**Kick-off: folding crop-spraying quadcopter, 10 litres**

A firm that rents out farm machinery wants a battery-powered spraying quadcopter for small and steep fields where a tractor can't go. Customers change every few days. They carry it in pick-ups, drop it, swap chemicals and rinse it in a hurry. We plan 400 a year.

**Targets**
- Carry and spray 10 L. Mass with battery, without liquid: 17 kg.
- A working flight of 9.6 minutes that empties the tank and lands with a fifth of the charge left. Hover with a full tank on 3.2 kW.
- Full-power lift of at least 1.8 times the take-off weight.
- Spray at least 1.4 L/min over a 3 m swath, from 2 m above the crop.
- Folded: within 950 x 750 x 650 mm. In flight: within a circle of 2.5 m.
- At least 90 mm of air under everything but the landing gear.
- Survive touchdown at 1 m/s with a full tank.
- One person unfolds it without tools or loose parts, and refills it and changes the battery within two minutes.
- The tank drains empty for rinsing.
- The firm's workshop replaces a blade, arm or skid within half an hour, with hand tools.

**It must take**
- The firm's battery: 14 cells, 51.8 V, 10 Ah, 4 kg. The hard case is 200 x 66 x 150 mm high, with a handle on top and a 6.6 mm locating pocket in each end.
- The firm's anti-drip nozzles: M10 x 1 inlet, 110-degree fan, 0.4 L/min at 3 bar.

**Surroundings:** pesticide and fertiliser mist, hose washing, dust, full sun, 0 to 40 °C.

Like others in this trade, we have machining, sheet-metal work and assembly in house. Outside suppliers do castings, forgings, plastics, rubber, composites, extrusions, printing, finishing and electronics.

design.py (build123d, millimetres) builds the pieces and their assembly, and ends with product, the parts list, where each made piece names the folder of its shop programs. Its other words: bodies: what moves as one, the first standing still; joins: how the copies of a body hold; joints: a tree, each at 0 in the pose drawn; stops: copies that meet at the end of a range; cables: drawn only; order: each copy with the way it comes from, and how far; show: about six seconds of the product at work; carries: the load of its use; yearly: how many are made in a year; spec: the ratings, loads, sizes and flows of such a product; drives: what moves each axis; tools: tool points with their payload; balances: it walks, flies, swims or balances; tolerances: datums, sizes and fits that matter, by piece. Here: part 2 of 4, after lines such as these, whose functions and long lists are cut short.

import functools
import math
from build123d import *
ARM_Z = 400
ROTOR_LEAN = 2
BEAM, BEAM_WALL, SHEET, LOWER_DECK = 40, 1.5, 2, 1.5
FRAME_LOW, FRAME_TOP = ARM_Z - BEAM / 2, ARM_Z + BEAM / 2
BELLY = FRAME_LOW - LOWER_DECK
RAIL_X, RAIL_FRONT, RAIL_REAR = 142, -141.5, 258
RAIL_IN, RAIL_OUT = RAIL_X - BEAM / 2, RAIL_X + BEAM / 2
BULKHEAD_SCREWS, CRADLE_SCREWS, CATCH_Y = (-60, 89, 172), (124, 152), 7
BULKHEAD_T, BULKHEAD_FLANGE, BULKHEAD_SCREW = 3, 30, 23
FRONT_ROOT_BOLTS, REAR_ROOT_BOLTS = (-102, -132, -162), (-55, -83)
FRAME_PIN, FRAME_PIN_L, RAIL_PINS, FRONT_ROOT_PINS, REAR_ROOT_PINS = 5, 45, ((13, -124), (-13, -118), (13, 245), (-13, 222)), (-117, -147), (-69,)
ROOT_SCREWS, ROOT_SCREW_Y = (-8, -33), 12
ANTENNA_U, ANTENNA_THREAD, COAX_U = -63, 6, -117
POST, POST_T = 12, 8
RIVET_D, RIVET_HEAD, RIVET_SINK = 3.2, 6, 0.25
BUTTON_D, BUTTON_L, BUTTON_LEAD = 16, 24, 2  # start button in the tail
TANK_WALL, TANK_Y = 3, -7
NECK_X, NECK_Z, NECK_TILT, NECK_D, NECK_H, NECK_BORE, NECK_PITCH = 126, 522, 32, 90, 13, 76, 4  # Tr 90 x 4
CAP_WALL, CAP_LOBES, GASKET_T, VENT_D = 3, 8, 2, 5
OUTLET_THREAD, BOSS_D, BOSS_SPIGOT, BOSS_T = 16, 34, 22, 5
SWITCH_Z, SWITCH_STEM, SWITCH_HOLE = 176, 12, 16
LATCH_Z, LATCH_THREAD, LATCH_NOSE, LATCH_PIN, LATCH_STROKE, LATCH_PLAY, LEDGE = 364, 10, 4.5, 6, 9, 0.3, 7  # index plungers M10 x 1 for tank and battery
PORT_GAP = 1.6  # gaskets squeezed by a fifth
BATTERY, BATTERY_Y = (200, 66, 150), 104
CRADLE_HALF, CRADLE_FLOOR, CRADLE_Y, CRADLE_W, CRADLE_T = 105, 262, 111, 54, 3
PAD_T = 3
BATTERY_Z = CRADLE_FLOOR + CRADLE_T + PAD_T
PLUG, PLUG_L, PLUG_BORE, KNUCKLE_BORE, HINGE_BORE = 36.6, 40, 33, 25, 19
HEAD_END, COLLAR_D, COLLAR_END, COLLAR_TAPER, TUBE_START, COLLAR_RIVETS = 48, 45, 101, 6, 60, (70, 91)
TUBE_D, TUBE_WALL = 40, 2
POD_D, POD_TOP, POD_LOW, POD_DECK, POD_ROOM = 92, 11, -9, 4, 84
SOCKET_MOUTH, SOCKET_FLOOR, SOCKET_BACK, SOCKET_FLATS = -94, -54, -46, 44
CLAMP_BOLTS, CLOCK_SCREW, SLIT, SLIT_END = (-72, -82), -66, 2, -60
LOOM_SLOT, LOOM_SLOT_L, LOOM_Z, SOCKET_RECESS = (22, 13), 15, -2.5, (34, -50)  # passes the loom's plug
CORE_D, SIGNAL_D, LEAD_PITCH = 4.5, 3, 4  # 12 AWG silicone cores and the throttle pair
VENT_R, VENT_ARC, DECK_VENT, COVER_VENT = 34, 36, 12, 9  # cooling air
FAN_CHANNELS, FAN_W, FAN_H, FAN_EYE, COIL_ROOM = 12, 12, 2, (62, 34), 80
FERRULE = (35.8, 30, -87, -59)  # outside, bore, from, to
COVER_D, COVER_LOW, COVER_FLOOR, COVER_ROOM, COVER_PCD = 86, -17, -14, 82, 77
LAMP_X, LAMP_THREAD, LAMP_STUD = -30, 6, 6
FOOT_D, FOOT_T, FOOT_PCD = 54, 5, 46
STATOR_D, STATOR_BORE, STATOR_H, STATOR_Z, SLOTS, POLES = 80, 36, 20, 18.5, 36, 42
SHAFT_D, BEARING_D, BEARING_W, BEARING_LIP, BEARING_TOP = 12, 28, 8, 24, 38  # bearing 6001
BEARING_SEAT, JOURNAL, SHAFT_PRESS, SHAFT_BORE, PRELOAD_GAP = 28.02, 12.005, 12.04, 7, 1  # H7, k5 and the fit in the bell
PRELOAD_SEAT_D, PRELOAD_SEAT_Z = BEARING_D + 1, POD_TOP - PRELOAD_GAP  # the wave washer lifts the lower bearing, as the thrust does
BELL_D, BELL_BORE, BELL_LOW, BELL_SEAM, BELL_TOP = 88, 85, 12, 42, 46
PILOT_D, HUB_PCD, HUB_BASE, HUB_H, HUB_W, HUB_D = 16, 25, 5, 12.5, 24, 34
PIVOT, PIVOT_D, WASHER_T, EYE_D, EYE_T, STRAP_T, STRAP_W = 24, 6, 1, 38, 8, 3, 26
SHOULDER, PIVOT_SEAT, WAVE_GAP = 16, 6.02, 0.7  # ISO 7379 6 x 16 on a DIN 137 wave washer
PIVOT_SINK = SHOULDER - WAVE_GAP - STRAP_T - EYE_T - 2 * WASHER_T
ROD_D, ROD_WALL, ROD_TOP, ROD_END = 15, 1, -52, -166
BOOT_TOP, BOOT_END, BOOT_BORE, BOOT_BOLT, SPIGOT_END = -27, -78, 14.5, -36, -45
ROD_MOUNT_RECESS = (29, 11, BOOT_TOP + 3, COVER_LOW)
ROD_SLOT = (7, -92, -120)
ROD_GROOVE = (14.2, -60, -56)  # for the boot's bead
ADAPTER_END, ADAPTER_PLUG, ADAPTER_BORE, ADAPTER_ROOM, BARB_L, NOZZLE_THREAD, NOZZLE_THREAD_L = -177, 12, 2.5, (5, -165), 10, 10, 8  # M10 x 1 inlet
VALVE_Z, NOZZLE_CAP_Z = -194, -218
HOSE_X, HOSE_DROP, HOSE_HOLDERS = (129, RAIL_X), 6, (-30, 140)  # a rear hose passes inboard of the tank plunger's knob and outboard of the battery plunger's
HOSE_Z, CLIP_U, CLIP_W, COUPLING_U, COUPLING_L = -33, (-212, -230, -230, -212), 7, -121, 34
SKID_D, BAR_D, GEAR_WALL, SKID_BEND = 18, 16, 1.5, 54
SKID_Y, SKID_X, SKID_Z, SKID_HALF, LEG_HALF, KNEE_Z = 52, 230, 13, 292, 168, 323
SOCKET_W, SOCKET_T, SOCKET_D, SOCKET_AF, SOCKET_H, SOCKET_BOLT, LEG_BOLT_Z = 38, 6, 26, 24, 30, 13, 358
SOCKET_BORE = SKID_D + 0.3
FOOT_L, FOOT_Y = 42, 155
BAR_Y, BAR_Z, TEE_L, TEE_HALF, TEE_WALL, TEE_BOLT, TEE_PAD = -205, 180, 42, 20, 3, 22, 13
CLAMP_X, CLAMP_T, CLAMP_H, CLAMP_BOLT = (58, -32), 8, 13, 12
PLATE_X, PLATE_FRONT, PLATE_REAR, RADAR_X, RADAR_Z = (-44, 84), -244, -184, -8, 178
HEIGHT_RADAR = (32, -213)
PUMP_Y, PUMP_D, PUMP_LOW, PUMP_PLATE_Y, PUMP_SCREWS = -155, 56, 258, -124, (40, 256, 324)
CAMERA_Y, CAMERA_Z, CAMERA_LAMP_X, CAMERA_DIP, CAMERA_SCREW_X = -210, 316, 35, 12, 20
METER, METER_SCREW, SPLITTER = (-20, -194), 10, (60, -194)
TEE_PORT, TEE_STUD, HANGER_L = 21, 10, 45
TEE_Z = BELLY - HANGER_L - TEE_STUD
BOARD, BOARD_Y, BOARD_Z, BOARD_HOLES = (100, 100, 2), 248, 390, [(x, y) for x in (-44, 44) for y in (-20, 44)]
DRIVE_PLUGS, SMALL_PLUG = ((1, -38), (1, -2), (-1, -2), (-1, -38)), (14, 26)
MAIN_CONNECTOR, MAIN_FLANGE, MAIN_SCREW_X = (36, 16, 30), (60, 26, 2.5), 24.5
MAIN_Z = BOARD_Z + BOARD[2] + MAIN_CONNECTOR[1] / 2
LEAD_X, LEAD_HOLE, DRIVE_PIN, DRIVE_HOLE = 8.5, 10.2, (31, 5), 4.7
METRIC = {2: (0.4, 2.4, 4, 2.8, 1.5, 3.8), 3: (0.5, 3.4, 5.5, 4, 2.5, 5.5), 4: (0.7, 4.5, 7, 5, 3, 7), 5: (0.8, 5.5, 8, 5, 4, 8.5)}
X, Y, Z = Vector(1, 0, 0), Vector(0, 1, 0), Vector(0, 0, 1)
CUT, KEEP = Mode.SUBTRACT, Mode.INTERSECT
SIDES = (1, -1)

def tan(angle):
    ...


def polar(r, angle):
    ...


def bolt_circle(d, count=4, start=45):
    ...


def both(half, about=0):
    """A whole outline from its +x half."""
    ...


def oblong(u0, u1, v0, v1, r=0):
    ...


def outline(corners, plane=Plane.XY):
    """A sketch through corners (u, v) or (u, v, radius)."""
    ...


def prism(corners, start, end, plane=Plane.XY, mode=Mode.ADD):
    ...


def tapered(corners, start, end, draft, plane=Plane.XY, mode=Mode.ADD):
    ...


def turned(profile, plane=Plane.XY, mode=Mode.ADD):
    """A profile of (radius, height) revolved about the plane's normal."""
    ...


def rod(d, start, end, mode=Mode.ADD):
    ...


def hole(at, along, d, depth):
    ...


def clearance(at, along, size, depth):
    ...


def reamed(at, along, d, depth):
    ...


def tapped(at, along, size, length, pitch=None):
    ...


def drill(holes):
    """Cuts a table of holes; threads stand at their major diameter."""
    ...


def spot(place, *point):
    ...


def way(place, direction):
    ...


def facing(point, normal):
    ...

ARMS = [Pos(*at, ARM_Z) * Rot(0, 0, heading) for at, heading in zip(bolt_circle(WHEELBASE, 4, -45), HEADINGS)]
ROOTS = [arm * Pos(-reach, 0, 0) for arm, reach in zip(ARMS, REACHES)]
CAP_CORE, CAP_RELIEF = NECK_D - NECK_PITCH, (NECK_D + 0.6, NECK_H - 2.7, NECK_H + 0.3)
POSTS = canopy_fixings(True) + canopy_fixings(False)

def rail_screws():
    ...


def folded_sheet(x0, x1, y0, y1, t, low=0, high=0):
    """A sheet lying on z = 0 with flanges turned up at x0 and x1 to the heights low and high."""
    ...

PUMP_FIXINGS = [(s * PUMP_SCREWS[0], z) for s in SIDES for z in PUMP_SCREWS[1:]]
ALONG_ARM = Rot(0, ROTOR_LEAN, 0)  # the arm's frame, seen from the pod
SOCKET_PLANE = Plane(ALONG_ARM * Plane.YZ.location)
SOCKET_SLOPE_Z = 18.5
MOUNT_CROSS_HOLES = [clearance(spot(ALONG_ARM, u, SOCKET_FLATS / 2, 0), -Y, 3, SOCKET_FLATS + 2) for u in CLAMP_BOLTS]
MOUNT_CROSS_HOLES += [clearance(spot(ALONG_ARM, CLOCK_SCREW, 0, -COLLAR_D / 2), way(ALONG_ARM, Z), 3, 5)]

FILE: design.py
FERRULE_HOLES = [clearance((FERRULE[0] / 2, 0, u), -X, 3, FERRULE[0] + 2) for u in CLAMP_BOLTS] + [tapped((0, -FERRULE[0] / 2, CLOCK_SCREW), Y, 3, 5.5)]
COVER_TAPS = [tapped((*at, POD_LOW), Z, 3, 8) for at in bolt_circle(COVER_PCD)]
DECK_HOLES = [clearance((*at, POD_TOP - POD_DECK), Z, 4, POD_DECK + 2) for at in bolt_circle(FOOT_PCD)]
ESC_SCREWS = [(0, s * 20) for s in SIDES]
ESC_TAPS = [tapped((*at, POD_TOP), -Z, 3, POD_DECK + 1) for at in ESC_SCREWS]


def make_tube_ferrule():  # backs the carbon tube under the clamp
    with BuildPart() as part:
        add(ring(*FERRULE))
        drill(FERRULE_HOLES)
    return part.part


def pod_plan():
    with BuildSketch() as plan:
        Circle(POD_D / 2)
        Rectangle(2 - SOCKET_MOUTH, SOCKET_FLATS, align=(Align.MAX, Align.CENTER))
        fillet(plan.vertices().filter_by_position(Axis.X, SOCKET_BACK, 0), 6.5)
    return plan.sketch


def pod_room(d=POD_ROOM):
    with BuildSketch() as room:
        Circle(d / 2)
        with Locations(*bolt_circle(COVER_PCD)):
            Circle(4, mode=CUT)
        fillet([v for v in room.vertices() if abs(v.Y) > 1 and Vector(v).length > d / 2 - 0.01], 6.5)
    return room.sketch


def vents(width, count):
    """Air slots under the winding, a quarter turn apart."""
    with BuildSketch() as slots:
        for k in range(count):
            SlotArc(Edge.make_three_point_arc(*[polar(VENT_R, 90 * (k - 1) + n * VENT_ARC / 2) for n in (-1, 0, 1)]), width)
    return slots.sketch


def loom_slot():
    with BuildSketch(SOCKET_PLANE.offset(SOCKET_FLOOR)) as slot:
        with Locations((0, LOOM_Z)):
            SlotOverall(*LOOM_SLOT)
    return slot.sketch


def make_motor_mount():
    r = COLLAR_D / 2
    with BuildPart() as socket:
        turned([(0, SOCKET_MOUTH), (r, SOCKET_MOUTH), (r, SOCKET_BACK + 1), (80, SOCKET_BACK + 1), (80, 60), (0, 60)], SOCKET_PLANE)
    with BuildPart() as part:
        extrude(pod_plan(), r + 4, both=True)
        prism([(60, POD_LOW), (60, POD_TOP), (SOCKET_BACK, POD_TOP), (SOCKET_BACK, SOCKET_SLOPE_Z), (SOCKET_BACK - 12, SOCKET_SLOPE_Z + 12),
               (-110, 40), (-110, -40), (SOCKET_BACK, -40), (SOCKET_BACK, POD_LOW)], -60, 60, Plane.XZ, KEEP)
        add(socket.part, mode=KEEP)
        seat = TUBE_D / 2 + 0.03
        turned([(0, SOCKET_MOUTH), (seat + 0.5, SOCKET_MOUTH), (seat, SOCKET_MOUTH + 0.5), (seat, SOCKET_FLOOR), (0, SOCKET_FLOOR)], SOCKET_PLANE, CUT)
        rod(SOCKET_RECESS[0], spot(ALONG_ARM, SOCKET_FLOOR, 0, 0), spot(ALONG_ARM, SOCKET_RECESS[1], 0, 0), CUT)
        extrude(loom_slot(), LOOM_SLOT_L, mode=CUT)
        extrude(vents(DECK_VENT, 4), POD_TOP, dir=Z, mode=CUT)
        extrude(Pos(0, 0, POD_LOW) * pod_room(), POD_TOP - POD_DECK - POD_LOW, dir=Z, mode=CUT)
        rod(BEARING_LIP, (0, 0, 0), (0, 0, POD_TOP), CUT)
        rod(PRELOAD_SEAT_D, Z * PRELOAD_SEAT_Z, Z * POD_TOP, CUT)
        with BuildSketch(Plane.XY.offset(POD_TOP)):
            SlotCenterPoint((SOCKET_MOUTH, 0), (SLIT_END, 0), SLIT)
        extrude(amount=COLLAR_D, mode=CUT)
        drill(MOUNT_CROSS_HOLES + COVER_TAPS + DECK_HOLES + ESC_TAPS)
    return part.part


COVER_RIM, COVER_SINK = [(COVER_D / 2 - 1.5, COVER_LOW), (COVER_D / 2, COVER_LOW + 3), (COVER_D / 2, POD_LOW)], 9.1
COVER_HOLES = [clearance((*at, COVER_LOW), Z, 3, 10) for at in bolt_circle(COVER_PCD)] + [hole((LAMP_X, 0, COVER_LOW), Z, LAMP_THREAD + 0.3, 6)]


def make_pod_cover():
    bore, sink = METRIC[4][1] / 2, COVER_SINK / 2
    with BuildPart() as part:
        turned([(bore, COVER_LOW), *COVER_RIM, (sink, POD_LOW), (sink, COVER_FLOOR), (bore, COVER_FLOOR + bore - sink)])
        extrude(pod_room(COVER_ROOM), -COVER_FLOOR, dir=-Z, mode=CUT)
        extrude(vents(COVER_VENT, 3), -COVER_LOW, dir=-Z, mode=CUT)
        drill(COVER_HOLES)
    return part.part


CARRIER_TOP = BEARING_TOP + 1.5
CARRIER_OUTSIDE = [(STATOR_BORE / 2 - 0.55, CARRIER_TOP), (STATOR_BORE / 2 - 0.02, CARRIER_TOP - 0.53), (STATOR_BORE / 2 - 0.02, STATOR_Z), (20, STATOR_Z), (20, POD_TOP + FOOT_T), (FOOT_D / 2, POD_TOP + FOOT_T), (FOOT_D / 2, POD_TOP)]
CARRIER_INSIDE = [(BEARING_D / 2 + 0.5, POD_TOP), (BEARING_SEAT / 2, POD_TOP + 0.5), (BEARING_SEAT / 2, BEARING_TOP), (BEARING_LIP / 2, BEARING_TOP), (BEARING_LIP / 2, CARRIER_TOP)]
CARRIER_HOLES = [tapped((*at, POD_TOP), Z, 4, FOOT_T + 2) for at in bolt_circle(FOOT_PCD)]


def make_stator_carrier():
    with BuildPart() as part:
        turned(CARRIER_OUTSIDE + CARRIER_INSIDE)
        drill(CARRIER_HOLES)
    return part.part


def ring(outside, bore, low, high):
    with BuildPart() as part:
        with BuildSketch(Plane.XY.offset(low)):
            Circle(outside / 2)
            Circle(bore / 2, mode=CUT)
        extrude(amount=high - low)
    return part.part


SPACER_LOW, SPACER_HIGH = POD_TOP + BEARING_W, BEARING_TOP - BEARING_W
SHAFT_SPACER = (16, SHAFT_D + 0.2)


def make_shaft_spacer():  # backs the upper inner ring while the shaft is pressed in
    return ring(*SHAFT_SPACER, SPACER_LOW, SPACER_HIGH)


SHAFT_END, SHAFT_HEAD, CIRCLIP_GROOVE = POD_TOP - 3.5, BELL_TOP + 2.5, (11.5, POD_TOP - 1.1, POD_TOP)  # groove for DIN 471 12 x 1
SHAFT_PROFILE = [(SHAFT_D / 2 - 0.5, SHAFT_END), (JOURNAL / 2, SHAFT_END + 0.8), (JOURNAL / 2, BEARING_TOP + 0.3), (SHAFT_PRESS / 2, BEARING_TOP + 0.8),
                 (SHAFT_PRESS / 2, BELL_TOP), (PILOT_D / 2 - 0.03, BELL_TOP), (PILOT_D / 2 - 0.03, SHAFT_HEAD)]


def make_motor_shaft():
    with BuildPart() as part:
        turned([(0, SHAFT_END), *SHAFT_PROFILE, (0, SHAFT_HEAD)])
        add(ring(PILOT_D, *CIRCLIP_GROOVE), mode=CUT)
        drill([hole((0, 0, SHAFT_END), Z, SHAFT_BORE, BEARING_TOP - SHAFT_END)])
    return part.part


def make_flux_ring():
    return ring(BELL_D, BELL_BORE, BELL_LOW, BELL_SEAM)


SPIGOT_LOW = BELL_SEAM - 2
BELL_UNDERSIDE = [(8, BEARING_TOP), (8, SPIGOT_LOW), (BELL_BORE / 2 - 0.53, SPIGOT_LOW), (BELL_BORE / 2 - 0.03, SPIGOT_LOW + 0.5), (BELL_BORE / 2 - 0.03, BELL_SEAM), (BELL_D / 2, BELL_SEAM)]
BELL_HOLES = [tapped((*at, SPIGOT_LOW), Z, 3, BELL_TOP - SPIGOT_LOW + 1) for at in bolt_circle(HUB_PCD)]


def fan_plan():
    """Channels under the closed top throw the air out at the rim, and draw it up through pod and winding."""
    with BuildSketch() as plan:
        Circle(FAN_EYE[0] / 2)
        with PolarLocations(FAN_EYE[0] / 2 - 5, FAN_CHANNELS):
            Rectangle(26, FAN_W, align=(Align.MIN, Align.CENTER))
        Circle(FAN_EYE[1] / 2, mode=CUT)
    return plan.sketch


def make_bell_cap():
    with BuildPart() as part:
        turned([(SHAFT_D / 2, BEARING_TOP), *BELL_UNDERSIDE, (BELL_D / 2, BELL_TOP - 1), (BELL_D / 2 - 2, BELL_TOP), (SHAFT_D / 2 + 0.5, BELL_TOP), (SHAFT_D / 2, BELL_TOP - 0.5)])
        add(ring(COIL_ROOM, FAN_EYE[1], SPIGOT_LOW, BELL_SEAM), mode=CUT)
        extrude(fan_plan(), BELL_SEAM + FAN_H, dir=Z, mode=CUT)
        drill(BELL_HOLES)
    return part.part


HUB_HOLES = [clearance((*at, HUB_BASE), -Z, 3, HUB_BASE + 2) for at in bolt_circle(HUB_PCD)] + [tapped((s * PIVOT, 0, HUB_H), -Z, 5, HUB_H + 2) for s in SIDES]
PILLAR_D = 22


def hub_plan():
    with BuildSketch() as plan:
        SlotCenterToCenter(2 * PIVOT, HUB_W)
        Circle(HUB_D / 2)
        fillet(plan.vertices().filter_by_position(Axis.X, -HUB_D / 2, HUB_D / 2), 6)
    return plan.sketch


def make_hub():
    with BuildPart() as part:
        extrude(hub_plan(), HUB_BASE)
        for s in SIDES:
            rod(PILLAR_D, (s * PIVOT, 0, HUB_BASE), (s * PIVOT, 0, HUB_H))
            rod(PIVOT_SEAT, (s * PIVOT, 0, HUB_H - PIVOT_SINK), (s * PIVOT, 0, HUB_H), CUT)
        rod(PILOT_D, (0, 0, 0), (0, 0, HUB_BASE), CUT)
        drill(HUB_HOLES)
    return part.part


STRAP_PLAN = both([(8, -8, 20), (PIVOT - 3, -STRAP_W / 2, 10), (PIVOT + 17, -STRAP_W / 2, 11), (PIVOT + 17, STRAP_W / 2, 11), (PIVOT - 3, STRAP_W / 2, 10), (8, 8, 20)])
STRAP_HOLES = [reamed((s * PIVOT, 0, STRAP_T), -Z, PIVOT_SEAT, STRAP_T + 4) for s in SIDES]


def make_hub_strap():
    with BuildPart() as part:
        prism(STRAP_PLAN, 0, STRAP_T)
        drill(STRAP_HOLES)
    return part.part


# ---------------------------------------------------------------- spray drops

ROD_MOUNT = [(ROD_D / 2 - 1, SPIGOT_END), (ROD_D / 2, SPIGOT_END + 1), (ROD_D / 2, BOOT_TOP), (16, BOOT_TOP), (17, BOOT_TOP + 1), (17, COVER_LOW)]
BOOT_HOLES = [clearance((0, 11.5, BOOT_BOLT), -Y, 3, 25)]
ROD_MOUNT_HOLES = [clearance((0, ROD_D / 2, BOOT_BOLT), -Y, 3, ROD_D + 2), tapped((0, 0, COVER_LOW), -Z, 4, 11)]


def make_rod_mount():
    with BuildPart() as part:
        turned([(0, SPIGOT_END), *ROD_MOUNT, (0, COVER_LOW)])
        add(ring(*ROD_MOUNT_RECESS), mode=CUT)
        drill(ROD_MOUNT_HOLES)
    return part.part


def boot_moulding():
    groove, low, high = ROD_GROOVE
    bead = [(BOOT_BORE / 2, low), (groove / 2 - 0.2, low + 1), (groove / 2 - 0.2, high - 1), (BOOT_BORE / 2, high)]
    with BuildPart() as part:
        turned([(BOOT_BORE / 2, BOOT_TOP), (11.5, BOOT_TOP), (11.3, SPIGOT_END), (10, SPIGOT_END - 14), (9.8, BOOT_END, 1), (BOOT_BORE / 2, BOOT_END), *bead])
    return part.part


def make_boot():
    with BuildPart() as part:
        add(boot_moulding())
        drill(BOOT_HOLES)
    return part.part


ROD_SCREW_Z = ROD_END + 6
ROD_HOLES = [clearance((-ROD_D / 2, 0, ROD_SCREW_Z), X, 2, 3)]
ADAPTER_R = ROD_D / 2 - ROD_WALL - 0.15
ADAPTER_HOLES = [{**tapped((-ADAPTER_R, 0, ROD_SCREW_Z), X, 2, 3.5), "depth": 4.6}]


def make_drop_rod():
    w, top, end = ROD_SLOT
    with BuildPart() as part:
        add(ring(ROD_D, ROD_D - 2 * ROD_WALL, ROD_END, ROD_TOP))
        add(ring(ROD_D + 1, *ROD_GROOVE), mode=CUT)
        with BuildSketch(Plane.YZ):
            SlotCenterPoint((0, (top + end) / 2), (0, top), w)
        extrude(amount=-ROD_D, mode=CUT)
        drill(ROD_HOLES)
    return part.part


PLUG_TOP = ROD_END + ADAPTER_PLUG
ADAPTER_UPPER = [(1.8, PLUG_TOP + BARB_L), (2.4, PLUG_TOP + BARB_L - 4), (2.4, PLUG_TOP), (ADAPTER_R - 0.5, PLUG_TOP), (ADAPTER_R, PLUG_TOP - 0.5), (ADAPTER_R, ROD_END), (ROD_D / 2, ROD_END), (ROD_D / 2, ADAPTER_END + 1)]
ADAPTER_LOWER = [(NOZZLE_THREAD / 2 - 0.8, ADAPTER_END - NOZZLE_THREAD_L), (NOZZLE_THREAD / 2, ADAPTER_END - NOZZLE_THREAD_L + 0.8), (NOZZLE_THREAD / 2, ADAPTER_END), (ROD_D / 2 - 1, ADAPTER_END)]
ADAPTER_RELIEF = (NOZZLE_THREAD - 1.6, ADAPTER_END - 2, ADAPTER_END)  # also the groove of an O-ring 8 x 1
BARB_NECK = (4.1, PLUG_TOP, PLUG_TOP + BARB_L - 4.5)


def make_nozzle_adapter():
    with BuildPart() as part:
        turned([(ADAPTER_BORE / 2, PLUG_TOP + BARB_L), *ADAPTER_UPPER, *ADAPTER_LOWER[::-1], (ADAPTER_BORE / 2, ADAPTER_END - NOZZLE_THREAD_L)])
        for groove in (ADAPTER_RELIEF, BARB_NECK):
            add(ring(ROD_D, *groove), mode=CUT)
        drill(ADAPTER_HOLES + [hole((0, 0, ADAPTER_LOWER[0][1]), Z, ADAPTER_ROOM[0], ADAPTER_ROOM[1] - ADAPTER_LOWER[0][1])])
    return part.part


CLIP_SCREW_Z = -25.5
CLIP_HOLES = [clearance((CLIP_SCREW_Z, 6, 0), -Y, 3, 14)]


def clip_moulding():
    """A split ring round the arm with an eye for the hose; -x points down."""
    h, lean = CLIP_W / 2, CLIP_W / 2 * tan(1)
    with BuildPart() as part:
        turned([(0, -h), (TUBE_D / 2 + 2.5 - lean, -h), (TUBE_D / 2 + 2.5, 0), (TUBE_D / 2 + 2.5 - lean, h), (0, h)])
        for s in SIDES:
            tapered(oblong(HOSE_Z - 7, 0, -6, 6, 4), 0, s * h, 1)
        for x, r in ((0, TUBE_D / 2), (HOSE_Z, 4.1)):
            turned([(0, -h), (r + lean, -h), (r, 0), (r + lean, h), (0, h)], Plane((x, 0, 0), Y, Z), CUT)
        for s in SIDES:
            tapered(oblong(HOSE_Z - 9, 0, -0.75, 0.75), 0, s * h, -1, mode=CUT)
    return part.part


def make_hose_clip():
    with BuildPart() as part:
        add(clip_moulding())
        drill(CLIP_HOLES)
    return part.part


# ---------------------------------------------------------------- landing gear

LEG = [(RAIL_X, LEG_HALF, BELLY - 3), (RAIL_X, LEG_HALF, KNEE_Z), (SKID_X, SKID_HALF, SKID_Z)]
SKID_PATH = [Vector(x, -y, z) for x, y, z in LEG] + [Vector(p) for p in LEG[::-1]]
LEG_WAY = (SKID_PATH[2] - SKID_PATH[1]).normalized()
TEE_AT = SKID_PATH[1] + LEG_WAY * ((BAR_Z - KNEE_Z) / LEG_WAY.Z) + Y * SKID_Y
BAR_WAY = Vector(LEG_WAY.Y, -LEG_WAY.X, 0).normalized()  # level, and square to the leg
BAR_HALF = [TEE_AT + BAR_WAY * (SKID_D / 2 + 3), TEE_AT + BAR_WAY * ((BAR_Y - TEE_AT.Y) / BAR_WAY.Y)]
BAR_PATH = BAR_HALF + [Vector(-p.X, p.Y, p.Z) for p in BAR_HALF[::-1]]
BAR_BEND = 3 * BAR_D
TEES = [Plane(*[Vector(s * v.X, v.Y, v.Z) for v in (TEE_AT, BAR_WAY, BAR_WAY.cross(LEG_WAY))]).location for s in SIDES]
SKID_HOLES = [clearance((RAIL_X + SKID_D / 2, s * LEG_HALF, LEG_BOLT_Z), -X, 4, SKID_D + 2) for s in SIDES]
BAR_HOLES = [clearance(spot(at, TEE_BOLT, 0, BAR_D / 2), -way(at, Z), 3, BAR_D + 2) for at in TEES]


def bent_tube(points, d, wall, radius, holes=()):
    with BuildPart() as part:
        with BuildLine() as path:
            FilletPolyline(*points, radius=radius)
        with BuildSketch(Plane(points[0], z_dir=Vector(points[1]) - Vector(points[0]))):
            Circle(d / 2)
            Circle(d / 2 - wall, mode=CUT)
        sweep(path=path.wire())
        drill(holes)
    return part.part


def make_skid():
    return bent_tube(SKID_PATH, SKID_D, GEAR_WALL, SKID_BEND, SKID_HOLES)


def make_crossbar():
    return bent_tube(BAR_PATH, BAR_D, GEAR_WALL, BAR_BEND, BAR_HOLES)


SOCKET_FLANGE = oblong(-SOCKET_W / 2, SOCKET_W / 2, -SOCKET_W / 2, SOCKET_W / 2, 5)
SOCKET_TAPS = [tapped((s * SOCKET_BOLT, s * SOCKET_BOLT, SOCKET_T), -Z, 4, SOCKET_T + 1.5) for s in SIDES]
SOCKET_CROSS_HOLE = [clearance((SOCKET_AF / 2, 0, BELLY - LEG_BOLT_Z), -X, 4, SOCKET_AF + 2), clearance((0, SOCKET_AF / 2, BELLY - LEG_BOLT_Z), -Y, 4, SOCKET_AF + 2)]


def socket_boss():
    with BuildSketch() as boss:
        Circle(SOCKET_D / 2)
        Rectangle(SOCKET_AF, SOCKET_AF, mode=KEEP)
    return boss.sketch


def make_leg_socket():
    with BuildPart() as part:
        prism(SOCKET_FLANGE, 0, SOCKET_T)
        extrude(socket_boss(), SOCKET_H)
        r = SOCKET_BORE / 2
        turned([(0, 3), (r, 3), (r, SOCKET_H - 0.8), (r + 0.8, SOCKET_H), (0, SOCKET_H)], mode=CUT)
        drill(SOCKET_TAPS + SOCKET_CROSS_HOLE)
    return part.part


FOOT_SECTION = [(-13, -13, 4), (13, -13, 4), (12, 12, 8), (-12, 12, 8)]


def make_skid_foot():
    with BuildPart() as part:
        prism(FOOT_SECTION, -FOOT_L / 2, FOOT_L / 2)
        Cylinder(SKID_D / 2 - 0.2, FOOT_L, mode=CUT)
    return part.part


TEE_GAP, TEE_EAR = 0.3, (-15, 7)


def tee_outside():
    with BuildPart() as part:
        rod(SKID_D + 2 * TEE_WALL, (0, -TEE_HALF - 2, 0), (0, TEE_HALF + 2, 0))
        rod(BAR_D + 2 * TEE_WALL, (0, 0, 0), (TEE_L + 2, 0, 0))
        for x, top in ((TEE_BOLT, TEE_PAD - 1.5), TEE_EAR):
            turned([(0, -1), (4.6, -1), (4.2, top), (0, top)], Plane((x, 0, 0)))
        tapered(oblong(-TEE_L, TEE_L, -TEE_HALF, TEE_HALF), TEE_GAP, 20, 1, mode=KEEP)
    return part.part


def tee_inside():
    with BuildPart() as part:
        rod(SKID_D, (0, -TEE_L, 0), (0, TEE_L, 0))
        rod(BAR_D, (0, 0, 0), (2 * TEE_L, 0, 0))
        for x in (TEE_BOLT, TEE_EAR[0]):
            rod(METRIC[3][1], (x, 0, 0), (x, 0, TEE_PAD))
    return part.part


def make_tee_half():
    with BuildPart() as part:
        add(tee_outside())
        add(tee_inside(), mode=CUT)
    return part.part


CLAMP_HOLES = [clearance((s * CLAMP_BOLT, CLAMP_H, CLAMP_T / 2), -Y, 3, CLAMP_H + 2) for s in SIDES]


def clamp_plan():
    with BuildSketch() as plan:
        add(outline(both([(CLAMP_BOLT + 4.5, 0.4), (CLAMP_BOLT + 4.5, CLAMP_H, 1.5)])))
        Circle(BAR_D / 2, mode=CUT)
    return plan.sketch


def make_bar_clamp():
    with BuildPart() as part:
        extrude(clamp_plan(), CLAMP_T, dir=Z)
        drill(CLAMP_HOLES)
    return part.part


PLATE_Z = BAR_Z - CLAMP_H - SHEET
CLAMP_SCREWS = [(x, BAR_Y + y * CLAMP_BOLT) for x in CLAMP_X for y in SIDES]
HEIGHT_RADAR_SCREWS = [(HEIGHT_RADAR[0] + s * 14, HEIGHT_RADAR[1] + y) for s in SIDES for y in (-18, -4)]
RADAR_SCREWS = [(RADAR_X + s * 18, RADAR_Z + 18) for s in SIDES]


def make_radar_plate():
    """x runs aft and y toward the drone's -x."""
    with BuildPart() as part:
        folded_sheet(PLATE_FRONT, PLATE_REAR, -RADAR_X - 26, -RADAR_X + 26, SHEET, RADAR_Z + 26 - PLATE_Z)
        prism(oblong(PLATE_FRONT + 6, PLATE_REAR, -PLATE_X[1], -PLATE_X[0], 4), 0, SHEET)
        drill([clearance((y, -x, 0), Z, 3, 4) for x, y in CLAMP_SCREWS + HEIGHT_RADAR_SCREWS])
        drill([clearance((PLATE_FRONT, -x, z - PLATE_Z), X, 3, 4) for x, z in RADAR_SCREWS])
    return part.part


# ---------------------------------------------------------------- standard parts

def hex_socket(af, top, depth):
    prism(bolt_circle(af / math.cos(math.pi / 6), 6, 0), top - depth, top, mode=CUT)


@functools.cache
def screw(standard, size, length):
    r, key = size / 2, METRIC[size][4]
    shank = [(0, -length), (r - 0.35, -length), (r, 0.35 - length)]
    with BuildPart() as part:
        if standard == "ISO4762":
            head = METRIC[size][5] / 2
            turned(shank + [(r, 0), (head, 0), (head, size - 0.3), (head - 0.3, size), (0, size)])
            hex_socket(key, size, 0.55 * size)
        elif standard == "ISO7380":
            turned(shank + [(r, 0), (0.95 * size, 0), (0.95 * size, 0.1 * size), (0.75 * size, 0.38 * size), (0.45 * size, 0.55 * size), (0, 0.55 * size)])
            hex_socket(key - 0.5, 0.55 * size, 0.35 * size)
        else:
            turned(shank + [(r, -0.62 * size), (1.12 * size, 0), (0, 0)])
            hex_socket(key - 0.5, 0, 0.44 * size)
    return part.part


@functools.cache
def lock_nut(size):
    af, high = METRIC[size][2:4]
    with BuildPart() as part:
        with BuildSketch():
            RegularPolygon(af / 2, 6, major_radius=False)
        extrude(amount=0.8 * size)
        turned([(0, 0.8 * size), (af / 2 - 0.2, 0.8 * size), (af / 2 - 0.6, high), (0, high)])
        rod(size, (0, 0, 0), (0, 0, high), CUT)
    return part.part


def dowel(d, length):
    with BuildPart() as part:
        rod(d, (0, 0, 0), (0, 0, length))
        chamfer(part.edges().filter_by(GeomType.CIRCLE), d / 10)
    return part.part


def make_frame_pin():  # ISO 8752, drawn as it sits
    with BuildPart() as part:
        add(dowel(FRAME_PIN + 0.04, FRAME_PIN_L))
        rod(FRAME_PIN - 2, Z * 0, Z * FRAME_PIN_L, CUT)
        prism(oblong(0, FRAME_PIN, -0.3, 0.3), 0, FRAME_PIN_L, mode=CUT)
    return part.part


def blind_rivet(grip):
    """Countersunk, drawn as set; z = 0 is the face of the work."""
    r, head = RIVET_D / 2, RIVET_HEAD / 2
    with BuildPart() as part:
        turned([(0.9, -RIVET_SINK), (head, -RIVET_SINK), (r, r - head - RIVET_SINK), (r, -grip), (r + 0.6, -grip - 0.15), (r + 0.6, -grip - 1.2), (r, -grip - 2), (0.9, -grip - 2)])
    return part.part


LATCH_COLLAR, LATCH_BACK = 5, 16


def make_latch_body():  # its spring and rest notch are inside
    r = LATCH_PIN / 2 + 0.05
    with BuildPart() as part:
        add(hexagon(LATCH_THREAD - 1, 3, 12))
        turned([(r, -LATCH_NOSE), (LATCH_THREAD / 2, -LATCH_NOSE), (LATCH_THREAD / 2, 0), (5.5, 0), (5.5, LATCH_BACK), (2.05, LATCH_BACK),
                (2.05, LATCH_COLLAR + LATCH_STROKE), (4.2, LATCH_COLLAR + LATCH_STROKE), (4.2, 0), (r, 0)])
    return part.part


def make_latch_pin():
    r, tip = LATCH_PIN / 2, -LATCH_NOSE - LATCH_STROKE
    with BuildPart() as part:
        turned([(0, tip), (r - 0.6, tip), (r, tip + 0.6), (r, 0), (4.1, 0), (4.1, LATCH_COLLAR), (2, LATCH_COLLAR), (2, LATCH_BACK + 0.3), (6, LATCH_BACK + 0.3),
                (6, LATCH_BACK - 3), (7, LATCH_BACK - 3), (9, LATCH_BACK + 1), (9, LATCH_BACK + 4, 1.5), (0, LATCH_BACK + 4)])
    return part.part


def hexagon(size, length, af=None):
    """A threaded spacer or a thin nut."""
    with BuildPart() as part:
        with BuildSketch():
            RegularPolygon((af or METRIC[size][2]) / 2, 6, major_radius=False)
            Circle(size / 2, mode=CUT)
        extrude(amount=length)
    return part.part

def make_shoulder_screw():  # ISO 7379 6 x 16
    with BuildPart() as part:
        turned([(0, -SHOULDER - 9.5), (2.5, -SHOULDER - 9.5), (2.5, -SHOULDER), (PIVOT_D / 2, -SHOULDER), (PIVOT_D / 2, 0), (5, 0), (5, 4), (4.5, 4.5), (0, 4.5)])
        hex_socket(3, 4.5, 2.5)
    return part.part


def o_ring(bore, cord):
    with BuildPart() as part:
        Torus((bore + cord) / 2, cord / 2)
    return part.part


def make_circlip():  # DIN 471 12 x 1
    with BuildPart() as part:
        with BuildSketch():
            with Locations((-0.4, 0)):
                Circle(7.5)
            with Locations((7.4, 2.4), (7.4, -2.4)):
                Circle(1.7)
                Circle(0.85, mode=CUT)
            Circle(CIRCLIP_GROOVE[0] / 2, mode=CUT)
            Rectangle(12, 1.6, align=(Align.MIN, Align.CENTER), mode=CUT)
        extrude(amount=1)
    return part.part


def grommet(d, bore, wall, lip):
    r = d / 2
    with BuildPart() as part:
        turned([(bore / 2, -lip), (r + lip, -lip), (r + lip, 0), (r, 0), (r, wall), (r + lip, wall), (r + lip, wall + lip), (bore / 2, wall + lip)])
    return part.part


def cable_bush(d, bore, start, flange):
    r = d / 2 + 0.25
    with BuildPart() as part:
        turned([(bore / 2, start), (r, start), (r, flange), (r + 1.5, flange), (r + 1.5, flange + 1), (bore / 2, flange + 1)])
    return part.part


def make_loom_bush():
    with BuildPart() as part:
        for grow, start, end, mode in ((0.5, -8, 0, Mode.ADD), (3, 0, 1, Mode.ADD), (-2.4, -8, 1, CUT)):
            with BuildSketch(Plane.XY.offset(start)):
                SlotOverall(*[size + grow for size in LOOM_SLOT])
            extrude(amount=end - start, mode=mode)
    return part.part


def make_strain_relief():  # grips the three leads one above another, and closes the root
    with BuildPart() as part:
        turned([(0, -4), (PLUG_BORE / 2 + 0.3, -4), (PLUG_BORE / 2 + 0.3, 3), (PLUG_BORE / 2 - 0.5, 4), (0, 4)])
        for n, d in ((-1, CORE_D), (0, SIGNAL_D), (1, CORE_D)):
            rod(d, (0, n * LEAD_PITCH, -4), (0, n * LEAD_PITCH, 4), CUT)
    return part.part


def make_hose_holder():
    drop = HOSE_DROP
    with BuildPart() as part:
        prism(both([(7, 0), (7, -2), (5.5, -2), (5.5, -drop - 5.5, 5)]), -7, 7, Plane.XZ)
        rod(8.2, (0, -7, -drop), (0, 7, -drop), CUT)
    return part.part


# ---------------------------------------------------------------- bought units

def arm_tube(reach):
    """Carbon tube in the arm's frame. The rivets' holes are drilled through the collar's, once the bond has cured."""
    with BuildPart() as part:
        rod(TUBE_D, (TUBE_START - reach, 0, 0), (SOCKET_FLOOR, 0, 0))
        chamfer(part.edges().filter_by(GeomType.CIRCLE), 0.6)
        rod(TUBE_D - 2 * TUBE_WALL, (-reach, 0, 0), (0, 0, 0), CUT)
        drill([hole((u - reach, s * TUBE_D / 2, 0), -s * Y, RIVET_D + 0.1, 4) for u in COLLAR_RIVETS for s in SIDES])
        drill([clearance((u, TUBE_D / 2, 0), -Y, 3, TUBE_D + 2) for u in CLAMP_BOLTS] + [clearance((CLOCK_SCREW, 0, -TUBE_D / 2), Z, 3, 4)])
    return part.part


COIL_HEAD = 2


def make_stator():
    with BuildPart() as part:
        with BuildSketch(Plane.XY.offset(STATOR_Z)):
            Circle(28)
            with PolarLocations(33, SLOTS):
                Rectangle(12, 2)
            with PolarLocations(STATOR_D / 2 - 0.8, SLOTS):
                Rectangle(1.4, 5.2)
            Circle(STATOR_BORE / 2, mode=CUT)
        extrude(amount=STATOR_H)
    return part.part


def make_winding():
    with BuildPart() as part:
        with BuildSketch(Plane.XY.offset(STATOR_Z - COIL_HEAD)):
            with PolarLocations(33.3, SLOTS):
                Rectangle(9.6, 4.6)
        extrude(amount=STATOR_H + 2 * COIL_HEAD)
        add(ring(67, 56, STATOR_Z - COIL_HEAD, STATOR_Z - 0.5))
        add(make_stator(), mode=CUT)
    return part.part


def make_magnet_ring():
    with BuildPart() as part:
        with BuildSketch(Plane.XY.offset(STATOR_Z)):
            Circle(BELL_BORE / 2 - 0.03)
            Circle(STATOR_D / 2 + 0.4, mode=CUT)
            with PolarLocations(STATOR_D / 2, POLES):
                Rectangle(3.4, 1, mode=CUT)
        extrude(amount=SPIGOT_LOW - STATOR_Z)
    return part.part


ESC_BACK, ESC_FRONT, ESC_HALF, ESC_TOP, ESC_SEAT = -19, 11, 28, 2.5, -9.5
POD_CONNECTOR, PHASE_CONNECTOR, LAMP_CONNECTOR, POD_GRIP = (15, 8, 16), (18, 9, 16), (7, 6, 8), 10
POD_MOUTH, PHASE_MOUTH, LAMP_MOUTH = Plane((ESC_BACK, 0, -2), Y, -X), Plane((ESC_FRONT, 0, -4), Y, X), Plane((-4, -ESC_HALF, -6), X, -Y)


def make_speed_controller():  # hangs under the deck, so that its three plugs are reached with the cover off
    with BuildPart() as part:
        prism(oblong(ESC_BACK, ESC_FRONT, -ESC_HALF, ESC_HALF, 7), COVER_FLOOR, ESC_TOP)
        for at in ESC_SCREWS:
            rod(9, (*at, ESC_TOP), (*at, POD_TOP - POD_DECK))
            rod(METRIC[3][1], (*at, ESC_SEAT), (*at, POD_TOP), CUT)
            rod(6.5, (*at, COVER_FLOOR), (*at, ESC_SEAT), CUT)
        for (width, high, length), mouth in ((POD_CONNECTOR, POD_MOUTH), (PHASE_CONNECTOR, PHASE_MOUTH), (LAMP_CONNECTOR, LAMP_MOUTH)):
            prism(keyed(width - 3, high - 3), -length / 2, 0, mouth, CUT)
    return part.part


def make_pod_lamp():
    with BuildPart() as part:
        turned([(0, -11), (8, -11, 3), (9.5, 0), (LAMP_THREAD / 2, 0), (LAMP_THREAD / 2, LAMP_STUD), (0, LAMP_STUD)])
    return part.part


VALVE_SEAT, VALVE_END, NOZZLE_END = 26, 39, NOZZLE_CAP_Z - 12
BAYONET_Z = NOZZLE_CAP_Z - 6
VALVE = Plane((0, 0, VALVE_Z), Y, X)


def make_nozzle_body():
    with BuildPart() as part:
        turned([(0, ADAPTER_END), (7, ADAPTER_END), (7, ADAPTER_END - 4), (8.5, ADAPTER_END - 6), (7.5, NOZZLE_CAP_Z + 4), (14, NOZZLE_CAP_Z + 3), (14, NOZZLE_CAP_Z), (8, NOZZLE_CAP_Z), (8, NOZZLE_END), (0, NOZZLE_END)])
        turned([(0, -11), (9.5, -11, 4), (9.5, 16), (11, 18), (11, VALVE_SEAT), (0, VALVE_SEAT)], VALVE)
        rod(3, (0, -11, BAYONET_Z), (0, 11, BAYONET_Z))
        rod(NOZZLE_THREAD, (0, 0, ADAPTER_END), (0, 0, ADAPTER_END - NOZZLE_THREAD_L - 2), CUT)
        turned(oblong(4, 8, 10, VALVE_SEAT), VALVE, CUT)  # passages
        rod(3, (0, 0, VALVE_Z + 6), (12, 0, VALVE_Z + 6), CUT)
        rod(4, (0, 0, VALVE_Z), (VALVE_SEAT, 0, VALVE_Z), CUT)
        rod(5, (0, 0, VALVE_Z + 2.5), (0, 0, NOZZLE_END), CUT)
        rod(10, (0, 0, VALVE_Z - 12), (0, 0, NOZZLE_END), CUT)
    return part.part


def make_valve_cap():
    with BuildPart() as part:
        turned([(11, 19), (14, 19, 1), (14, 31, 2), (9, 33.5), (7.5, VALVE_END, 2), (0, VALVE_END), (0, VALVE_SEAT + 4), (8, VALVE_SEAT + 4), (8, VALVE_SEAT + 1), (11, VALVE_SEAT + 1)], VALVE)
        for y, z in bolt_circle(27, 6):
            rod(4, (20.5, y, VALVE_Z + z), (29, y, VALVE_Z + z))
    return part.part


def make_diaphragm():
    with BuildPart() as part:
        rod(21, (VALVE_SEAT, 0, VALVE_Z), (VALVE_SEAT + 1, 0, VALVE_Z))
    return part.part


def make_nozzle_cap():
    z = NOZZLE_CAP_Z
    with BuildPart() as part:
        turned([(8, z), (13.5, z), (13.5, z - 11, 1), (10, z - 12), (9.5, z - 22, 1), (5, z - 22), (5, NOZZLE_END - 3), (8, NOZZLE_END - 3)])
        for s in SIDES:
            prism([(s * 9, z - 8), (s * 16, z - 8), (s * 16, z - 20, 2), (s * 9, z - 21)], -1.5, 1.5, Plane.YZ)
        turned(oblong(7, 11.5, BAYONET_Z - 2, BAYONET_Z + 1.5), mode=CUT)  # quarter-turn bayonet
        prism(oblong(-11.3, 11.3, -1.8, 1.8), BAYONET_Z, z, mode=CUT)
    return part.part


def make_spray_tip():
    z = NOZZLE_END - 1
    with BuildPart() as part:
        turned([(2, z), (7.5, z), (7.5, z - 2), (4.9, z - 2), (4.9, z - 13, 3), (0.5, z - 13), (0.5, z - 11), (2, z - 10)])
        prism(both([(0.2, z - 11.5), (1.2, z - 14)]), -6, 6, Plane.YZ, CUT)
    return part.part


def make_strainer():
    z = NOZZLE_END
    with BuildPart() as part:
        turned([(3, z - 1), (7.5, z - 1), (7.5, z), (4, z), (4, z + 18), (3, z + 18)])
    return part.part


def push_fit_port(d, length, plane):
    turned([(0, 0), (d / 2 + 1, 0), (d / 2 + 1, 3), (d / 2 + 2.8, 5), (d / 2 + 2.8, length - 3), (d / 2 + 1, length - 3), (d / 2 + 1, length - 1.5), (d / 2 + 2.5, length - 1.5), (d / 2 + 2.5, length), (0, length)], plane)


def make_coupling():
    with BuildPart() as part:
        for s in SIDES:
            push_fit_port(8, COUPLING_L / 2, Plane((0, 0, 0), Y, s * X))
        rod(4, (-COUPLING_L, 0, 0), (COUPLING_L, 0, 0), CUT)
        rod(6, (4, 0, 0), (COUPLING_L, 0, 0), CUT)
    return part.part


def make_hose_tee():
    with BuildPart() as part:
        Box(14.5, 14.5, 14.5)
        for port in (X, -X, Y):
            push_fit_port(8, TEE_PORT, Plane((0, 0, 0), Z, port))
        rod(9, (0, 0, 0), (0, 0, TEE_STUD))
        rod(4, (0, 0, 0), (0, 0, TEE_STUD + 8))
        rod(5, X * -TEE_PORT, X * TEE_PORT, CUT)
        rod(4.8, (0, 0, 0), Y * TEE_PORT, CUT)
    return part.part


def make_drop_hose():
    return bent_tube([(COUPLING_U + 4, 0, HOSE_Z), (-88, 0, HOSE_Z), (-34, 0, -62), spot(Rot(0, -ROTOR_LEAN, 0), 0, 0, -119), spot(Rot(0, -ROTOR_LEAN, 0), 0, 0, PLUG_TOP + 1)], 6, 1, 50)


def make_filler_screen():
    r = NECK_BORE / 2
    with BuildPart() as part:
        turned([(0, -30), (r - 10, -30), (r - 0.5, NECK_H - 4), (r - 0.5, NECK_H), (r + 1.5, NECK_H), (r + 1.5, NECK_H + 1), (r - 1.5, NECK_H + 1), (r - 1.5, NECK_H - 4), (r - 11, -29), (0, -29)])
        with BuildSketch(Plane.XY.offset(-31)):
            with GridLocations(5, 0, 8, 1):
                Rectangle(2, 32)
        extrude(amount=3, mode=CUT)
    return part.part


def make_cap_gasket():
    return ring(CAP_CORE, NECK_BORE + 3, 0, GASKET_T)


def make_vent_valve():
    r, top = VENT_D / 2 + 0.3, CAP_WALL + 1.5
    with BuildPart() as part:
        turned([(0, -5), (2, -5), (5, -1), (5, 0), (r, 0), (r, top), (r + 0.8, top), (r, top + 1), (0, top + 1)])
    return part.part


FILTER_X, FILTER_Y, FILTER_Z, FILTER_BARB, PORT_STUD = -80, -41, -13, (-18, -83, 10), BOSS_T + TANK_WALL
FILTER_PORT = FILTER_Y - 22
SWITCH_MOUTH, SWITCH_CONNECTOR = Vector(0, -9, 15), (10, 8, 8)


def make_outlet_boss():  # spin-welded from outside, flush with the floor
    with BuildPart() as part:
        turned([(OUTLET_THREAD / 2, 0), (BOSS_D / 2, 0), (BOSS_D / 2, BOSS_T), (BOSS_SPIGOT / 2, BOSS_T), (BOSS_SPIGOT / 2, PORT_STUD), (OUTLET_THREAD / 2, PORT_STUD)])
    return part.part


def make_outlet_filter():
    x, bowl, elbow = FILTER_BARB[0], Plane((FILTER_X, FILTER_Y, FILTER_Z), Y, X), Z * FILTER_Z
    with BuildPart() as part:
        turned([(0, -35), (15, -35, 2), (15, -22), (13, -22), (13, 18), (15.5, 18), (15.5, 40), (11, 42), (11, 11 - FILTER_X, 2), (0, 11 - FILTER_X)], bowl)
        for v, w in bolt_circle(30, 8, 22.5):
            rod(3, spot(bowl.location, v, w, 20), spot(bowl.location, v, w, 38))
        rod(15, elbow, elbow + Y * FILTER_Y)
        rod(24, elbow - Z * 9, Z * -PORT_GAP)
        rod(OUTLET_THREAD, Z * -PORT_GAP, Z * PORT_STUD)
        rod(17, (x, FILTER_Y, FILTER_Z), (x, FILTER_PORT, FILTER_Z))
        turned(oblong(0, 8, -30, 8 - FILTER_X), bowl, CUT)  # passages
        rod(11, elbow - Z * 6, Z * PORT_STUD, CUT)
        rod(10, elbow, elbow + Y * FILTER_Y, CUT)
        rod(12, (x, FILTER_Y, FILTER_Z), (x, FILTER_PORT, FILTER_Z), CUT)
    return part.part


def make_outlet_coupling():
    x, y, top = FILTER_BARB
    with BuildPart() as part:
        rod(12.04, (x, FILTER_PORT + 12, FILTER_Z), (x, FILTER_PORT, FILTER_Z))
        rod(14, (x, FILTER_PORT, FILTER_Z), (x, y - 7, FILTER_Z))
        rod(11, (x, y, FILTER_Z), (x, y, top))
        rod(8, (x, FILTER_Y, FILTER_Z), (x, y - 4, FILTER_Z), CUT)  # passages
        rod(7, (x, y, FILTER_Z), (x, y, top), CUT)
    return part.part


def make_switch_gasket():  # a top-hat grommet, which the switch's barb swells behind the wall
    bore, r = SWITCH_STEM / 2 - 0.2, SWITCH_HOLE / 2 + 0.2
    with BuildPart() as part:
        turned([(bore, -PORT_GAP), (r + 2, -PORT_GAP), (r + 2, 0), (r, 0), (r, TANK_WALL), (r + 0.4, TANK_WALL + 0.3), (r - 0.5, TANK_WALL + PORT_GAP), (bore, TANK_WALL + PORT_GAP)])
    return part.part


def make_level_switch():
    with BuildPart() as part:
        turned([(0, -20), (3, -20), (3, -17), (6, -17), (6, 10), (7, 10), (7, SWITCH_MOUTH.Z, 1), (0, SWITCH_MOUTH.Z)], Plane((0, SWITCH_MOUTH.Y, 0)))
        rod(18, (0, -6, 0), (0, -PORT_GAP, 0))
        r, barb = SWITCH_STEM / 2, TANK_WALL + PORT_GAP
        turned([(0, -PORT_GAP), (r, -PORT_GAP), (r, barb), (r + 0.5, barb), (r - 1, barb + 6), (0, barb + 6)], Plane((0, 0, 0), X, Y))
        width, high, length = SWITCH_CONNECTOR
        prism(keyed(width - 3, high - 3), -length / 2, 0, Plane(SWITCH_MOUTH), CUT)
    return part.part


PUMP_HEAD = 330
PUMP_INLET, PUMP_OUTLET = (FILTER_BARB[0], PUMP_PLATE_Y - 2, 338), (-40, PUMP_Y + 14, 348)


def make_pump():
    with BuildPart() as part:
        turned([(0, PUMP_LOW), (PUMP_D / 2, PUMP_LOW, 4), (PUMP_D / 2, PUMP_HEAD - 18), (PUMP_D / 2 + 1.5, PUMP_HEAD - 16), (PUMP_D / 2 + 1.5, PUMP_HEAD), (0, PUMP_HEAD)], Plane((0, PUMP_Y, 0)))
        prism(oblong(-30, 30, PUMP_Y - 26, PUMP_Y + 26, 9), PUMP_HEAD, PUMP_HEAD + 26)
        prism(both([(22, PUMP_Y - 4), (33, PUMP_Y - 4), (33, PUMP_PLATE_Y - 6, 1), (45, PUMP_PLATE_Y - 6), (45, PUMP_PLATE_Y), (22, PUMP_PLATE_Y)])[1:-1], PUMP_LOW - 7, PUMP_HEAD - 1)
        for z in (PUMP_LOW + 22, PUMP_LOW + 54):
            for s in SIDES:
                prism(oblong(PUMP_Y + 3, PUMP_Y + 19, z - 9, z + 9, 6), s * 30, s * 34, Plane.YZ, CUT)
        rod(12, PUMP_INLET, Vector(PUMP_INLET) - Y * 12)
        rod(11, PUMP_OUTLET, Vector(PUMP_OUTLET) + X * 14)
        for x, z in PUMP_FIXINGS:
            rod(METRIC[3][1], (x, PUMP_PLATE_Y, z), (x, PUMP_PLATE_Y - 6, z), CUT)
    return part.part


def make_flow_meter():
    with BuildPart() as part:
        prism(oblong(-15, 15, -12, 12, 5), -20, 0)
        rod(11, (-24, 0, -TEE_STUD), (24, 0, -TEE_STUD))
        rod(5, (-24, 0, -TEE_STUD), (24, 0, -TEE_STUD), CUT)
        for s in SIDES:
            rod(3, (s * METER_SCREW, 0, 0), (s * METER_SCREW, 0, -6), CUT)
    return part.part


def make_camera():
    face = Plane(Rot(90 + CAMERA_DIP, 0, 0))
    with BuildPart() as part:
        with BuildSketch(face.offset(-8)):
            SlotCenterToCenter(2 * CAMERA_LAMP_X, 25)
        extrude(amount=36)
        tapered(both([(27, -15, 3), (27, 8), (19, 19, 3)]), -8, 30, 3, face)
        for s in SIDES:
            turned([(0, 14), (13.5, 14), (13.5, 33), (10.5, 33), (10.5, 30), (0, 30)], Plane(face.location * Pos(s * CAMERA_LAMP_X, 0, 0)))
        turned([(0, 29), (8, 29), (8, 33), (6, 33), (5, 31), (0, 32)], face)
        split(bisect_by=Plane.XZ)
        for s in SIDES:
            rod(3, (s * CAMERA_SCREW_X, 0, 4), (s * CAMERA_SCREW_X, -8, 4), CUT)
    return part.part


def make_camera_lamp():
    with BuildPart() as part:
        turned([(0, 30), (10.5, 30), (10.5, 32.5), (4, 31), (3, 32.5, 1), (0, 32.5)])
    return part.part


def make_forward_radar():
    with BuildPart() as part:
        prism(both([(27, -34, 4), (34, -27, 4), (34, 27, 4), (27, 34, 4)]), 0, 17, Plane.XZ)
        fillet(part.faces().sort_by(Axis.Y)[0].edges(), 3)
        turned([(0, -34), (7, -34), (7, -44), (3, -55), (0, -55)], Plane((0, -8, 0)))
        for x, z in RADAR_SCREWS:
            rod(3, (x - RADAR_X, 0, z - RADAR_Z), (x - RADAR_X, -8, z - RADAR_Z), CUT)
    return part.part


def make_height_radar():
    with BuildPart() as part:
        prism(oblong(-20, 20, -23, 27, 5), -14, 0)
        for x, y in HEIGHT_RADAR_SCREWS:
            rod(3, (x - HEIGHT_RADAR[0], y - HEIGHT_RADAR[1], 0), (x - HEIGHT_RADAR[0], y - HEIGHT_RADAR[1], -8), CUT)
    return part.part


def make_antenna():
    with BuildPart() as part:
        turned([(0, -97), (3.8, -97, 2), (3.2, -10), (4.5, -8), (4.5, 0), (ANTENNA_THREAD / 2, 0), (ANTENNA_THREAD / 2, 5), (0, 5)])
    return part.part


def module_screws(size):
    return [Vector(s * (size[0] / 2 - 8), 0, 0) for s in SIDES]


def electronics(size, sockets):
    """A cased module with plain blocks for sockets (x, y, z) on its sides."""
    length, width, high = size
    with BuildPart() as part:
        prism(oblong(-length / 2, length / 2, -width / 2, width / 2, 3), 0, high)
        chamfer(part.faces().sort_by(Axis.Z)[-1].edges(), 1)
        with Locations(*sockets):
            Box(8, 8, 6)
        for at in module_screws(size):
            rod(3, at, at + Z * 6, CUT)
    return part.part


def make_satellite_receiver():
    with BuildPart() as part:
        turned([(0, 0), (27, 0), (27, 14, 6), (0, 16)])
    return part.part


def make_start_button():  # drawn with its barbs pressed flat
    r = BUTTON_D / 2 + 0.02
    with BuildPart() as part:
        turned([(0, -BUTTON_L), (r, -BUTTON_L), (r, 0), (r + 2, 0), (r + 2, 1.5), (6, 1.5), (6, 2.5), (0, 2.5)])
    return part.part


def foam_pad(length, width):
    with BuildPart() as part:
        prism(oblong(-length / 2, length / 2, -width / 2, width / 2, 3), 0, PAD_T)
    return part.part


LEAD_Z = 328


def make_battery():
    length, width, high = BATTERY
    with BuildPart() as part:
        prism(oblong(-length / 2, length / 2, -width / 2, width / 2), 0, high)
        fillet(part.edges(), 4)
        for s in SIDES:
            rod(10, (s * LEAD_X, 0, LEAD_Z - BATTERY_Z), (s * LEAD_X, width / 2 + 4, LEAD_Z - BATTERY_Z))
            r = LATCH_PIN / 2 + LATCH_PLAY
            turned([(0, 0), (r + 1.5, 0), (r, 1.5), (r, LATCH_STROKE), (0, LATCH_STROKE)], Plane((s * length / 2, 0, LATCH_Z - BATTERY_Z), Y, -s * X), CUT)
        prism(both([(64, high), (58, high + 42, 14)]), -9, 9, Plane.XZ)  # handle
        prism(both([(52, high), (48, high + 30, 6)]), -9, 9, Plane.XZ, CUT)
    return part.part


MAIN_NOSE = 9
MAIN_NUTS = [Vector(s * MAIN_SCREW_X, 0, -MAIN_NOSE) for s in SIDES]


def keyed(width, high):
    return [(-width / 2, -high / 2), (width / 2, -high / 2), (width / 2, high / 2 - 2), (width / 2 - 2, high / 2), (-width / 2, high / 2)]


def socket(width, high, length):
    """A board socket with its mouth on z = 0."""
    with BuildPart() as part:
        prism(oblong(-width / 2, width / 2, -high / 2, high / 2, 1), -length, 0)
        prism(keyed(width - 3, high - 3), -length / 2, 0, mode=CUT)
    return part.part


def make_battery_socket():  # its gasketed flange is screwed to the rear bulkhead, which takes the plug's force
    width, high, t = MAIN_FLANGE
    with BuildPart() as part:
        prism(oblong(-width / 2, width / 2, -high / 2, high / 2, 4), -MAIN_NOSE - t, -MAIN_NOSE)
        prism(keyed(MAIN_CONNECTOR[0] - 3, MAIN_CONNECTOR[1] - 3), -MAIN_NOSE - t, 0, mode=CUT)
        add(socket(*MAIN_CONNECTOR))
        for at in MAIN_NUTS:
            rod(8, at, at - Z * 4.8)
            rod(3, at, at - Z * 4, CUT)
    return part.part


def plug(width, high, length, grip):
    with BuildPart() as part:
        prism(oblong(-width / 2, width / 2, -high / 2, high / 2, 1), 0, grip)
        prism(keyed(width - 2.96, high - 2.96), -length / 2, 0)
    return part.part


# ---------------------------------------------------------------- where every copy stands

CONTROLLER, REGULATOR, RADIO, SATELLITE = (0, -150, FRAME_LOW), (72, -103, FRAME_LOW), (-82, -190, FRAME_LOW), (0, -116, FRAME_TOP + SHEET)
MODULES = {"Flight controller": (CONTROLLER, (72, 46, 23)), "Regulator": (REGULATOR, (44, 30, 26)), "Radio": (RADIO, (50, 36, 20))}
MODULE_SCREWS = [Vector(at) + p for at, size in MODULES.values() for p in module_screws(size)]
CONTROLLER_SOCKETS = [(x, y, 13) for x, y in ((36, 14), (-36, 14), (-36, 0), (-20, -23), (5, 23), (19, 23), (29, 23))]
REGULATOR_SOCKETS = [(22, 2, 20), (-12, -15, 13), (12, -15, 18)]
RADIO_SOCKETS = [(10, 18, 13), (25, -8, 13), (-25, -4, 13), (0, -18, 13)]
DRIVE_CONNECTOR, SMALL_CONNECTOR = (20, 10, 22), (12, 8, 8)
FEED_CONNECTOR = (14, 7, 8)  # wider and flatter than the signals' small plug, so that neither enters the other's socket
BOARD_TOP = BOARD_Z + BOARD[2]
FRONT_ROOTS, REAR_ROOTS = [ROOTS[0], ROOTS[3]], ROOTS[1:3]
FLIP = Rot(180, 0, 0)
HOME = [Location()]


def each(frames, *places):
    return [frame * place for frame in frames for place in places or HOME]


def on_rails(x, y, z):
    return [Pos(s * x, y, z) * Rot(0, 0, 90 - 90 * s) for s in SIDES]


def above(points, z):
    return [Pos(p[0], p[1], z) for p in map(tuple, points)]


def under(points, z):
    return each(above(points, z), FLIP)


ROOT_BOLTS = [spot(r, u, 0, 0) for u in FRONT_ROOT_BOLTS[::-1] for r in FRONT_ROOTS] + [spot(r, u, 0, 0) for u in REAR_ROOT_BOLTS for r in REAR_ROOTS]
POST_TOPS = [spot(at, -POST / 2, 0, 0) for at in POSTS]
BOARD_POSTS = [(x, BOARD_Y + y) for x, y in BOARD_HOLES]
CLIPS = [arm * Plane((u, 0, 0), Z, X).location for arm, u in zip(ARMS, CLIP_U)]
CAMERA_AT = Pos(0, CAMERA_Y, CAMERA_Z)
MAIN_MOUTH = Plane((0, BULKHEAD_SCREWS[2] + BULKHEAD_SCREW - MAIN_NOSE, MAIN_Z), X, -Y).location
LATCHES = [Plane((s * x, y, LATCH_Z), Y, s * X).location for x, y in ((RAIL_IN, CATCH_Y), (CRADLE_HALF, BATTERY_Y)) for s in SIDES]
DRIVE_MOUTHS = [Plane((s * (BOARD[0] / 2 - 2), BOARD_Y + y, BOARD_TOP + DRIVE_CONNECTOR[1] / 2), s * Y, s * X).location for s, y in DRIVE_PLUGS]
FEED_MOUTH, SMALL_MOUTH = (Pos(s * SMALL_PLUG[0], BOARD_Y + SMALL_PLUG[1], BOARD_TOP + size[2]) for s, size in zip(SIDES, (FEED_CONNECTOR, SMALL_CONNECTOR)))
SIDE_TEES = [root * Pos(FRONT_ROOT_BOLTS[-1], 0, TEE_Z - ARM_Z) * Rot(0, 0, turn) for root, turn in zip(FRONT_ROOTS, (180, 0))]


def root_screws(roots, u, lifts=(0, 0)):
    return each(roots, *[facing((u, y * ROOT_SCREW_Y, z * (BEAM / 2 + lift)), z * Z) for z, lift in zip(SIDES, lifts) for y in SIDES])


# Screws: standard, size, length, places
SCREWS = {
    "Bulkhead screw": ("ISO4762", 3, 45, [facing((s * RAIL_OUT, y, ARM_Z + z), s * X) for s in SIDES for y, z in rail_screws() if y not in CRADLE_SCREWS]),
